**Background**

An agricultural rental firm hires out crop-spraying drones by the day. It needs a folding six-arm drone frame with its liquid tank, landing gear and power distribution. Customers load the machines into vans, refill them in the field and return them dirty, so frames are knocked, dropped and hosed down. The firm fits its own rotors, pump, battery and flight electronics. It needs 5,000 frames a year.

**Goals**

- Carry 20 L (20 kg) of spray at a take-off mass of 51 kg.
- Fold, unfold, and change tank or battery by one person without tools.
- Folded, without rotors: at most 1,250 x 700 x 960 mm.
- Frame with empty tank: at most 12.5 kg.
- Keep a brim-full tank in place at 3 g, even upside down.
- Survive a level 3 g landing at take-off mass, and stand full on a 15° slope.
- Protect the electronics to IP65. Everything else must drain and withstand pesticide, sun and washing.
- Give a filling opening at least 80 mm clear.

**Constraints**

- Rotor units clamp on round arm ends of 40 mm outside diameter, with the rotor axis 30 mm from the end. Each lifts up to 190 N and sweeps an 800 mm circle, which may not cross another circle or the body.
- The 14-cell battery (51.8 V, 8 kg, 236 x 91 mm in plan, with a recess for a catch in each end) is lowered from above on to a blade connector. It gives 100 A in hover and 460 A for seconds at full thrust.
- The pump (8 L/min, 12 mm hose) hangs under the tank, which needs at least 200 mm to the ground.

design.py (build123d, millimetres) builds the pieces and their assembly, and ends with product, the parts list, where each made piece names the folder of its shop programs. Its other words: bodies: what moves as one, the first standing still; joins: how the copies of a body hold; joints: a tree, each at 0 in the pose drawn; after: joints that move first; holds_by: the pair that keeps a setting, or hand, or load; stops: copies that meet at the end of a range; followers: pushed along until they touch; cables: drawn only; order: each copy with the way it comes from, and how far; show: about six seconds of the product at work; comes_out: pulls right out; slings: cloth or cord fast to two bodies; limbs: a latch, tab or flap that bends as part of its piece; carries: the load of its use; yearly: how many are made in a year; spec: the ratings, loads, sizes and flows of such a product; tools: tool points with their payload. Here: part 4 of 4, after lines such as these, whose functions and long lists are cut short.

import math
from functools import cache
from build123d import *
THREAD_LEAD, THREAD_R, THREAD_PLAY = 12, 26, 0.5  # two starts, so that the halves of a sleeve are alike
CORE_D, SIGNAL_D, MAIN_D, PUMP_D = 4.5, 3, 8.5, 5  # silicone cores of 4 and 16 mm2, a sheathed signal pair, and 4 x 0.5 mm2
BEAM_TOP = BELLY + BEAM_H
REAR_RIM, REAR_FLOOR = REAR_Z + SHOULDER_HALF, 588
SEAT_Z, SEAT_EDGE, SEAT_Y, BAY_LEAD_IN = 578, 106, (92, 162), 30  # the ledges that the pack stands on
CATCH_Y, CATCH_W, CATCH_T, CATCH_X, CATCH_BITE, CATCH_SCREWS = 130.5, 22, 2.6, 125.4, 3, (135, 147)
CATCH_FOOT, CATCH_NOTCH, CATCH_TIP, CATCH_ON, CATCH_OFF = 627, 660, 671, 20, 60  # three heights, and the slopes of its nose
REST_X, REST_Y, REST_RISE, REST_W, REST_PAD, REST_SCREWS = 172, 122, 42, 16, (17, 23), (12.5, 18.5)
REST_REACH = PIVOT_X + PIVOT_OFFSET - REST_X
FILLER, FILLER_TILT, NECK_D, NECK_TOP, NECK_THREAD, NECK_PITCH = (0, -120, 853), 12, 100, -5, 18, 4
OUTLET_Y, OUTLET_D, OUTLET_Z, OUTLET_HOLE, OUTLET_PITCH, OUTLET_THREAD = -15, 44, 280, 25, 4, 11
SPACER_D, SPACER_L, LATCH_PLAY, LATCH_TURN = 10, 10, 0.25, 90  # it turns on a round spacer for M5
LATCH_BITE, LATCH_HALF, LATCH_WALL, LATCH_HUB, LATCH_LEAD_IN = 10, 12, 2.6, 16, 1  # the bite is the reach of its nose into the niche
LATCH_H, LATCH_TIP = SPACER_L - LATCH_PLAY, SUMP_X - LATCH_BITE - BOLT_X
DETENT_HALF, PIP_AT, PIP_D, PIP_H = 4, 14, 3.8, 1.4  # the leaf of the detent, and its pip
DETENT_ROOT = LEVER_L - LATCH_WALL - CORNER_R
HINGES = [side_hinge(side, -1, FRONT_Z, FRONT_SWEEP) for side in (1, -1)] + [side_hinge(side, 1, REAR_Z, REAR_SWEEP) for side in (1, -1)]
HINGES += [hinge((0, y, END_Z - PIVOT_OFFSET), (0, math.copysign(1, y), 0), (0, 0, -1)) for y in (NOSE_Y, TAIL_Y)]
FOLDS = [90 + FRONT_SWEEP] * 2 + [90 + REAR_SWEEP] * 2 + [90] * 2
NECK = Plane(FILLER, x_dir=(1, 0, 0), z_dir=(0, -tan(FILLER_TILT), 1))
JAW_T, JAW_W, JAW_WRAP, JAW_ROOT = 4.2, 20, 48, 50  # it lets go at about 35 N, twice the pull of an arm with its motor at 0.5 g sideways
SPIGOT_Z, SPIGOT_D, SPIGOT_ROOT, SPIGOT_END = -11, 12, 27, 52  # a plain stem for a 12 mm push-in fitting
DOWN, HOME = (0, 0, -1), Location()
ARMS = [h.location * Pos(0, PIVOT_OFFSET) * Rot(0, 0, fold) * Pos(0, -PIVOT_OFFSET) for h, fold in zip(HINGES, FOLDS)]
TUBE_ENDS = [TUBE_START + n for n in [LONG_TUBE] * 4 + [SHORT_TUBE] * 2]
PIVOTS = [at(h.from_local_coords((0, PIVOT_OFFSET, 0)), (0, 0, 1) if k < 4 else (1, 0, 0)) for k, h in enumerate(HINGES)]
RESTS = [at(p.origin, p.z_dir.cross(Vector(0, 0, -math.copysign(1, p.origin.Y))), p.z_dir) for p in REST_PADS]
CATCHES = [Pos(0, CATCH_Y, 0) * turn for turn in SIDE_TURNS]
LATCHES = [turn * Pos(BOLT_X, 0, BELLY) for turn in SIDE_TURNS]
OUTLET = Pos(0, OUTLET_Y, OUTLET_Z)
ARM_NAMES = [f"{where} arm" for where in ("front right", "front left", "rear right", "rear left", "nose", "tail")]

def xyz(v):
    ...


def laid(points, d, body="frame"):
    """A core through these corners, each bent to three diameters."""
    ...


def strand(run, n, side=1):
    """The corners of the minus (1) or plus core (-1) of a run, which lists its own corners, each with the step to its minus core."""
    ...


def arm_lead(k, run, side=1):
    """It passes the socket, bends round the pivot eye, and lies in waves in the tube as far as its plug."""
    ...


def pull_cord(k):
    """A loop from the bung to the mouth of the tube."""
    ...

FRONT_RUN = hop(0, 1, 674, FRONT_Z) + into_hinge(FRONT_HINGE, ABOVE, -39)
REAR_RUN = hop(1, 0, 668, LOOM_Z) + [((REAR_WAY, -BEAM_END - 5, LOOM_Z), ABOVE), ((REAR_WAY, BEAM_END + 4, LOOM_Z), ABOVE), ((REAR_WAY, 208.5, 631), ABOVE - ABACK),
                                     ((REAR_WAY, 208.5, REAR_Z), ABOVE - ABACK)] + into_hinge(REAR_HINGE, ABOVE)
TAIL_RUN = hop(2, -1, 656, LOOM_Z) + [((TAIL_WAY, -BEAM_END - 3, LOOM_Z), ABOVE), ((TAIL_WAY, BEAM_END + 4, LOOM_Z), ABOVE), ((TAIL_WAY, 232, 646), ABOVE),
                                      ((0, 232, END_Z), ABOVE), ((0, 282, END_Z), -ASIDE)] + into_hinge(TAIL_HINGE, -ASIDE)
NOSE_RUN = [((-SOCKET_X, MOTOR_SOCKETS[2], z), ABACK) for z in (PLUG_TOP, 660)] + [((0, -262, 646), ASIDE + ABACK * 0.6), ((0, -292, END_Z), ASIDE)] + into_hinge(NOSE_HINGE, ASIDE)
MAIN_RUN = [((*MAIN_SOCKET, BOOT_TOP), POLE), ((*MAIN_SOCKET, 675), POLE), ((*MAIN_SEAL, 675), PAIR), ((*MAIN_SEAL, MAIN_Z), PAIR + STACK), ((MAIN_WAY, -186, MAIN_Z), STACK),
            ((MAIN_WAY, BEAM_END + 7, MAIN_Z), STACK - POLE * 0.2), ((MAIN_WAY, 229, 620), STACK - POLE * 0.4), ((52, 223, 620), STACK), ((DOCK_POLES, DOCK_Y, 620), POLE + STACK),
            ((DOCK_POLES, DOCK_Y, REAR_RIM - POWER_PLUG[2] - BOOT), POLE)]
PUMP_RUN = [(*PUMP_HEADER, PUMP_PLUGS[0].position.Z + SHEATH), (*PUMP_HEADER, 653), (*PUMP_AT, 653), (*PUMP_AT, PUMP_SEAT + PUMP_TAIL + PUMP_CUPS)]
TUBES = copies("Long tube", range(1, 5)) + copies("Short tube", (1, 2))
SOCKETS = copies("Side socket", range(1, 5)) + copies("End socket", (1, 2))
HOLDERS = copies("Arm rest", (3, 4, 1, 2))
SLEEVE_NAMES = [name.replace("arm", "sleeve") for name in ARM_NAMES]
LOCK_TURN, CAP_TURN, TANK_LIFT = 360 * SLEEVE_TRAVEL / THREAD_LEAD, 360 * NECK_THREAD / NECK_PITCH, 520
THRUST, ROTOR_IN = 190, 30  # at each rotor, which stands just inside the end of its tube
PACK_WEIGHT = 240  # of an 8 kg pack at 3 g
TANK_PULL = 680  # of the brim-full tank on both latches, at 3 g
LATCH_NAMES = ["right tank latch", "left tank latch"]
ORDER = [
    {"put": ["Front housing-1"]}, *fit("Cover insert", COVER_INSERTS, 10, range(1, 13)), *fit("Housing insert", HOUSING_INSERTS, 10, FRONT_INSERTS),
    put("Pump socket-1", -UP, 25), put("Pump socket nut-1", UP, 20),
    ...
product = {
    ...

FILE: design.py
    "joints": [
        *({"name": name, "type": "hinge", "on": "frame", "moves": name, "at": xyz(PIVOTS[k].position), "axis": xyz(-HINGES[k].z_dir), "range": [0, FOLDS[k]],
           "holds_by": [HOLDERS[k], TUBES[k]] if k < 4 else "hand"} for k, name in enumerate(ARM_NAMES)),
        *({"name": name, "type": "screw", "on": ARM_NAMES[k], "moves": name, "at": xyz(ARMS[k].position), "axis": xyz(-ARMS[k].x_axis.direction), "pitch": THREAD_LEAD,
           "range": [0, LOCK_TURN], "after": {ARM_NAMES[k]: FOLDS[k]}, "comes_out": True, "holds_by": [f"Sleeve ring-{k + 1}", TUBES[k]]} for k, name in enumerate(SLEEVE_NAMES)),
        *({"name": name, "type": "hinge", "on": "frame", "moves": name, "at": xyz(LATCHES[k].position), "axis": xyz(DOWN), "range": [0, LATCH_TURN],
           "holds_by": [f"Tank latch-{k + 1}", f"Beam-{k + 1}"]} for k, name in enumerate(LATCH_NAMES)),
        # Seated, the tank is locked down on the beams by both latches; with these open it is lifted out by its handle, and falls back if let go
        {"name": "tank", "type": "slide", "on": "frame", "moves": "tank", "at": [0, 0, BEAM_TOP], "axis": [0, 0, 1], "range": [0, TANK_LIFT], "comes_out": True,
         "after": dict.fromkeys(LATCH_NAMES, LATCH_TURN), "holds_by": "hand"},
        {"name": "cap", "type": "screw", "on": "tank", "moves": "cap", "at": xyz(FILLER), "axis": xyz(NECK.z_dir), "pitch": NECK_PITCH, "range": [0, CAP_TURN], "comes_out": True,
         "holds_by": ["Cap seal-1", "Tank-1"]},
        {"name": "outlet cap", "type": "screw", "on": "tank", "moves": "outlet cap", "at": xyz(OUTLET.position), "axis": [0, 0, -1], "pitch": OUTLET_PITCH,
         "range": [0, 360 * OUTLET_THREAD / OUTLET_PITCH], "comes_out": True, "holds_by": ["Outlet pad-1", "Tank-1"]}],
    "stops": [
        *({"joint": name, "at": FOLDS[k], "between": [TUBES[k], SOCKETS[k]]} for k, name in enumerate(ARM_NAMES)),
        *({"joint": name, "at": 0, "between": [TUBES[k], HOLDERS[k]] if k < 4 else [f"Root fitting-{k + 1}", f"Heel pad-{k - 3}"]} for k, name in enumerate(ARM_NAMES)),
        *({"joint": name, "at": LOCK_TURN, "between": [f"Sleeve half-{2 * k + 1}", SOCKETS[k]]} for k, name in enumerate(SLEEVE_NAMES)),
        *({"joint": name, "at": end, "between": [f"Tank latch-{n}", f"Beam-{n}"]} for n, name in enumerate(LATCH_NAMES, 1) for end in (0, LATCH_TURN)),
        {"joint": "tank", "at": 0, "between": ["Tank-1", "Beam-1"]}],
    "limbs": [{"name": f"jaw {k + 1}", "of": holder, "box": [[20, JAW_ROOT, -REST_W], [90, 90, REST_W]], "at": xyz(rest.from_local_coords((REST_REACH - 20, JAW_ROOT, 0))),
               "axis": xyz(rest.z_dir), "range": [0, 10]} for k, (holder, rest) in enumerate(zip(HOLDERS, map(Plane, RESTS[2:] + RESTS[:2])))]
    + [{"name": f"catch {n}", "of": f"Battery catch-{n}", "box": [[110, -CATCH_W, CATCH_FOOT + 7], [132, CATCH_W, REAR_RIM]], "at": xyz(catch.from_local_coords((CATCH_X, 0, CATCH_FOOT + 7))),
        "axis": xyz(catch.y_dir), "range": [0, 5]} for n, catch in enumerate(map(Plane, CATCHES), 1)]
    + [{"name": f"detent {n}", "of": f"Tank latch-{n}", "box": [[-DETENT_HALF - 1, PIP_AT - PIP_D + 0.5, -LATCH_WALL - 1], [DETENT_HALF + 1, DETENT_ROOT, PIP_H + 1]],
        "at": xyz(place.from_local_coords((0, DETENT_ROOT, -LATCH_WALL / 2))), "axis": xyz(place.x_dir), "range": [0, 3.5]} for n, place in enumerate(map(Plane, LATCHES), 1)],
    "followers": [{"joint": f"jaw {k + 1}", "between": [f"jaw {k + 1}", TUBES[k]], "toward": -1} for k in range(4)]
    + [{"joint": f"detent {n}", "between": [f"detent {n}", f"Beam-{n}"], "toward": -1} for n in (1, 2)],
    "slings": [["Tether-1", "tank", "cap"]],
    # One rail: the buyer's 14S pack, 51.8 V, 100 A in hover and 460 A for seconds at full thrust. The pack has its own protection; the
    # main path has no fuse, which would drop the aircraft. It docks on the blade connector. Each beam carries a close pair of 16 mm2, plus
    # and minus together, so that no loop disturbs a compass; a pair and its keyed plugs take half the current, 230 A at the peak.
    # Each arm has two cores of 4 mm2, 17 A in hover and 77 A at full thrust, and a throttle pair, from an XT90 socket of the board to the
    # plug for the buyer's propulsion unit. The throttle pairs come together on a keyed header for the flight controller, as does that of the
    # pump, which has a 4 A fuse and an M12 socket under the nose. Four fused XT30 sockets feed the avionics; antennas and radars come in by
    # the blind ways of the seals. Pulling the pack out cuts everything. An arm's lead is drawn through with both its plugs on, and the
    # contacts of a main pair click into their housings once they are through; then the seals close round the cores. The order puts
    # plugs and seals in as loose pieces
    "cables": [
        *({"d": MAIN_D, "finish": f"{colour} rubber", "through": laid(strand(MAIN_RUN, n, side), MAIN_D)} for side in (1, -1) for n, colour in ((1, "black"), (-1, "red"))),
        *arm_lead(0, FRONT_RUN), *arm_lead(1, FRONT_RUN, -1), *arm_lead(2, REAR_RUN), *arm_lead(3, REAR_RUN, -1), *arm_lead(4, NOSE_RUN), *arm_lead(5, TAIL_RUN),
        {"d": PUMP_D, "finish": "black rubber", "through": laid(PUMP_RUN, PUMP_D)}, *map(pull_cord, range(6))],
    "order": ORDER,
    "show": [
        {"move": dict(zip(ARM_NAMES, FOLDS)), "seconds": 2}, {"move": dict.fromkeys(SLEEVE_NAMES, LOCK_TURN), "seconds": 1.2},
        {"move": dict.fromkeys(LATCH_NAMES, LATCH_TURN), "seconds": 0.3},
        {"move": {"tank": 400}, "seconds": 0.9}, {"move": {"cap": CAP_TURN}, "seconds": 0.6}, {"move": {"cap": 0}, "seconds": 0.6}, {"move": {"tank": 0}, "seconds": 0.9},
        {"move": dict.fromkeys(LATCH_NAMES, 0), "seconds": 0.3}],
    "tools": [{"on": "Tank-1", "at": [0, -20, 560], "payload_kg": 20}],
    "carries": [{"on": ["Beam-1", "Beam-2"], "newtons": 300}],
    # IP65 is that of the front housing under its cover; the rear housing drains, and holds only booted plugs. The buyer's pump closes the outlet.
    "spec": {"size": [None, 623, 885], "grams": 9660 + 1620, "volts": 51.8, "ip": 65,
             "loads": [{"on": socket, "newtons": THRUST, "way": [0, 0, 1], "at": xyz(h.from_local_coords((end - ROTOR_IN, 0, 0)))} for socket, h, end in zip(SOCKETS, HINGES, TUBE_ENDS)]
             + [{"on": "Rear housing-1", "newtons": PACK_WEIGHT / 2, "way": [0, 0, -1], "at": [side * (SEAT_EDGE + 6), CATCH_Y, SEAT_Z]} for side in (1, -1)]
             + [{"on": f"Tank latch-{n}", "newtons": TANK_PULL / 2, "way": [0, 0, 1], "at": xyz(place.from_local_coords((LATCH_TIP + LATCH_WALL / 2, 0, -LATCH_H)))}
                for n, place in enumerate(map(Plane, LATCHES), 1)],
             "flows": [{"of": "water", "bar": 0.05, "in": xyz(NECK.from_local_coords((0, 0, -20))), "out": [0, OUTLET_Y + SPIGOT_END - 3, OUTLET_Z + SPIGOT_Z], "bore": 6}]},
}
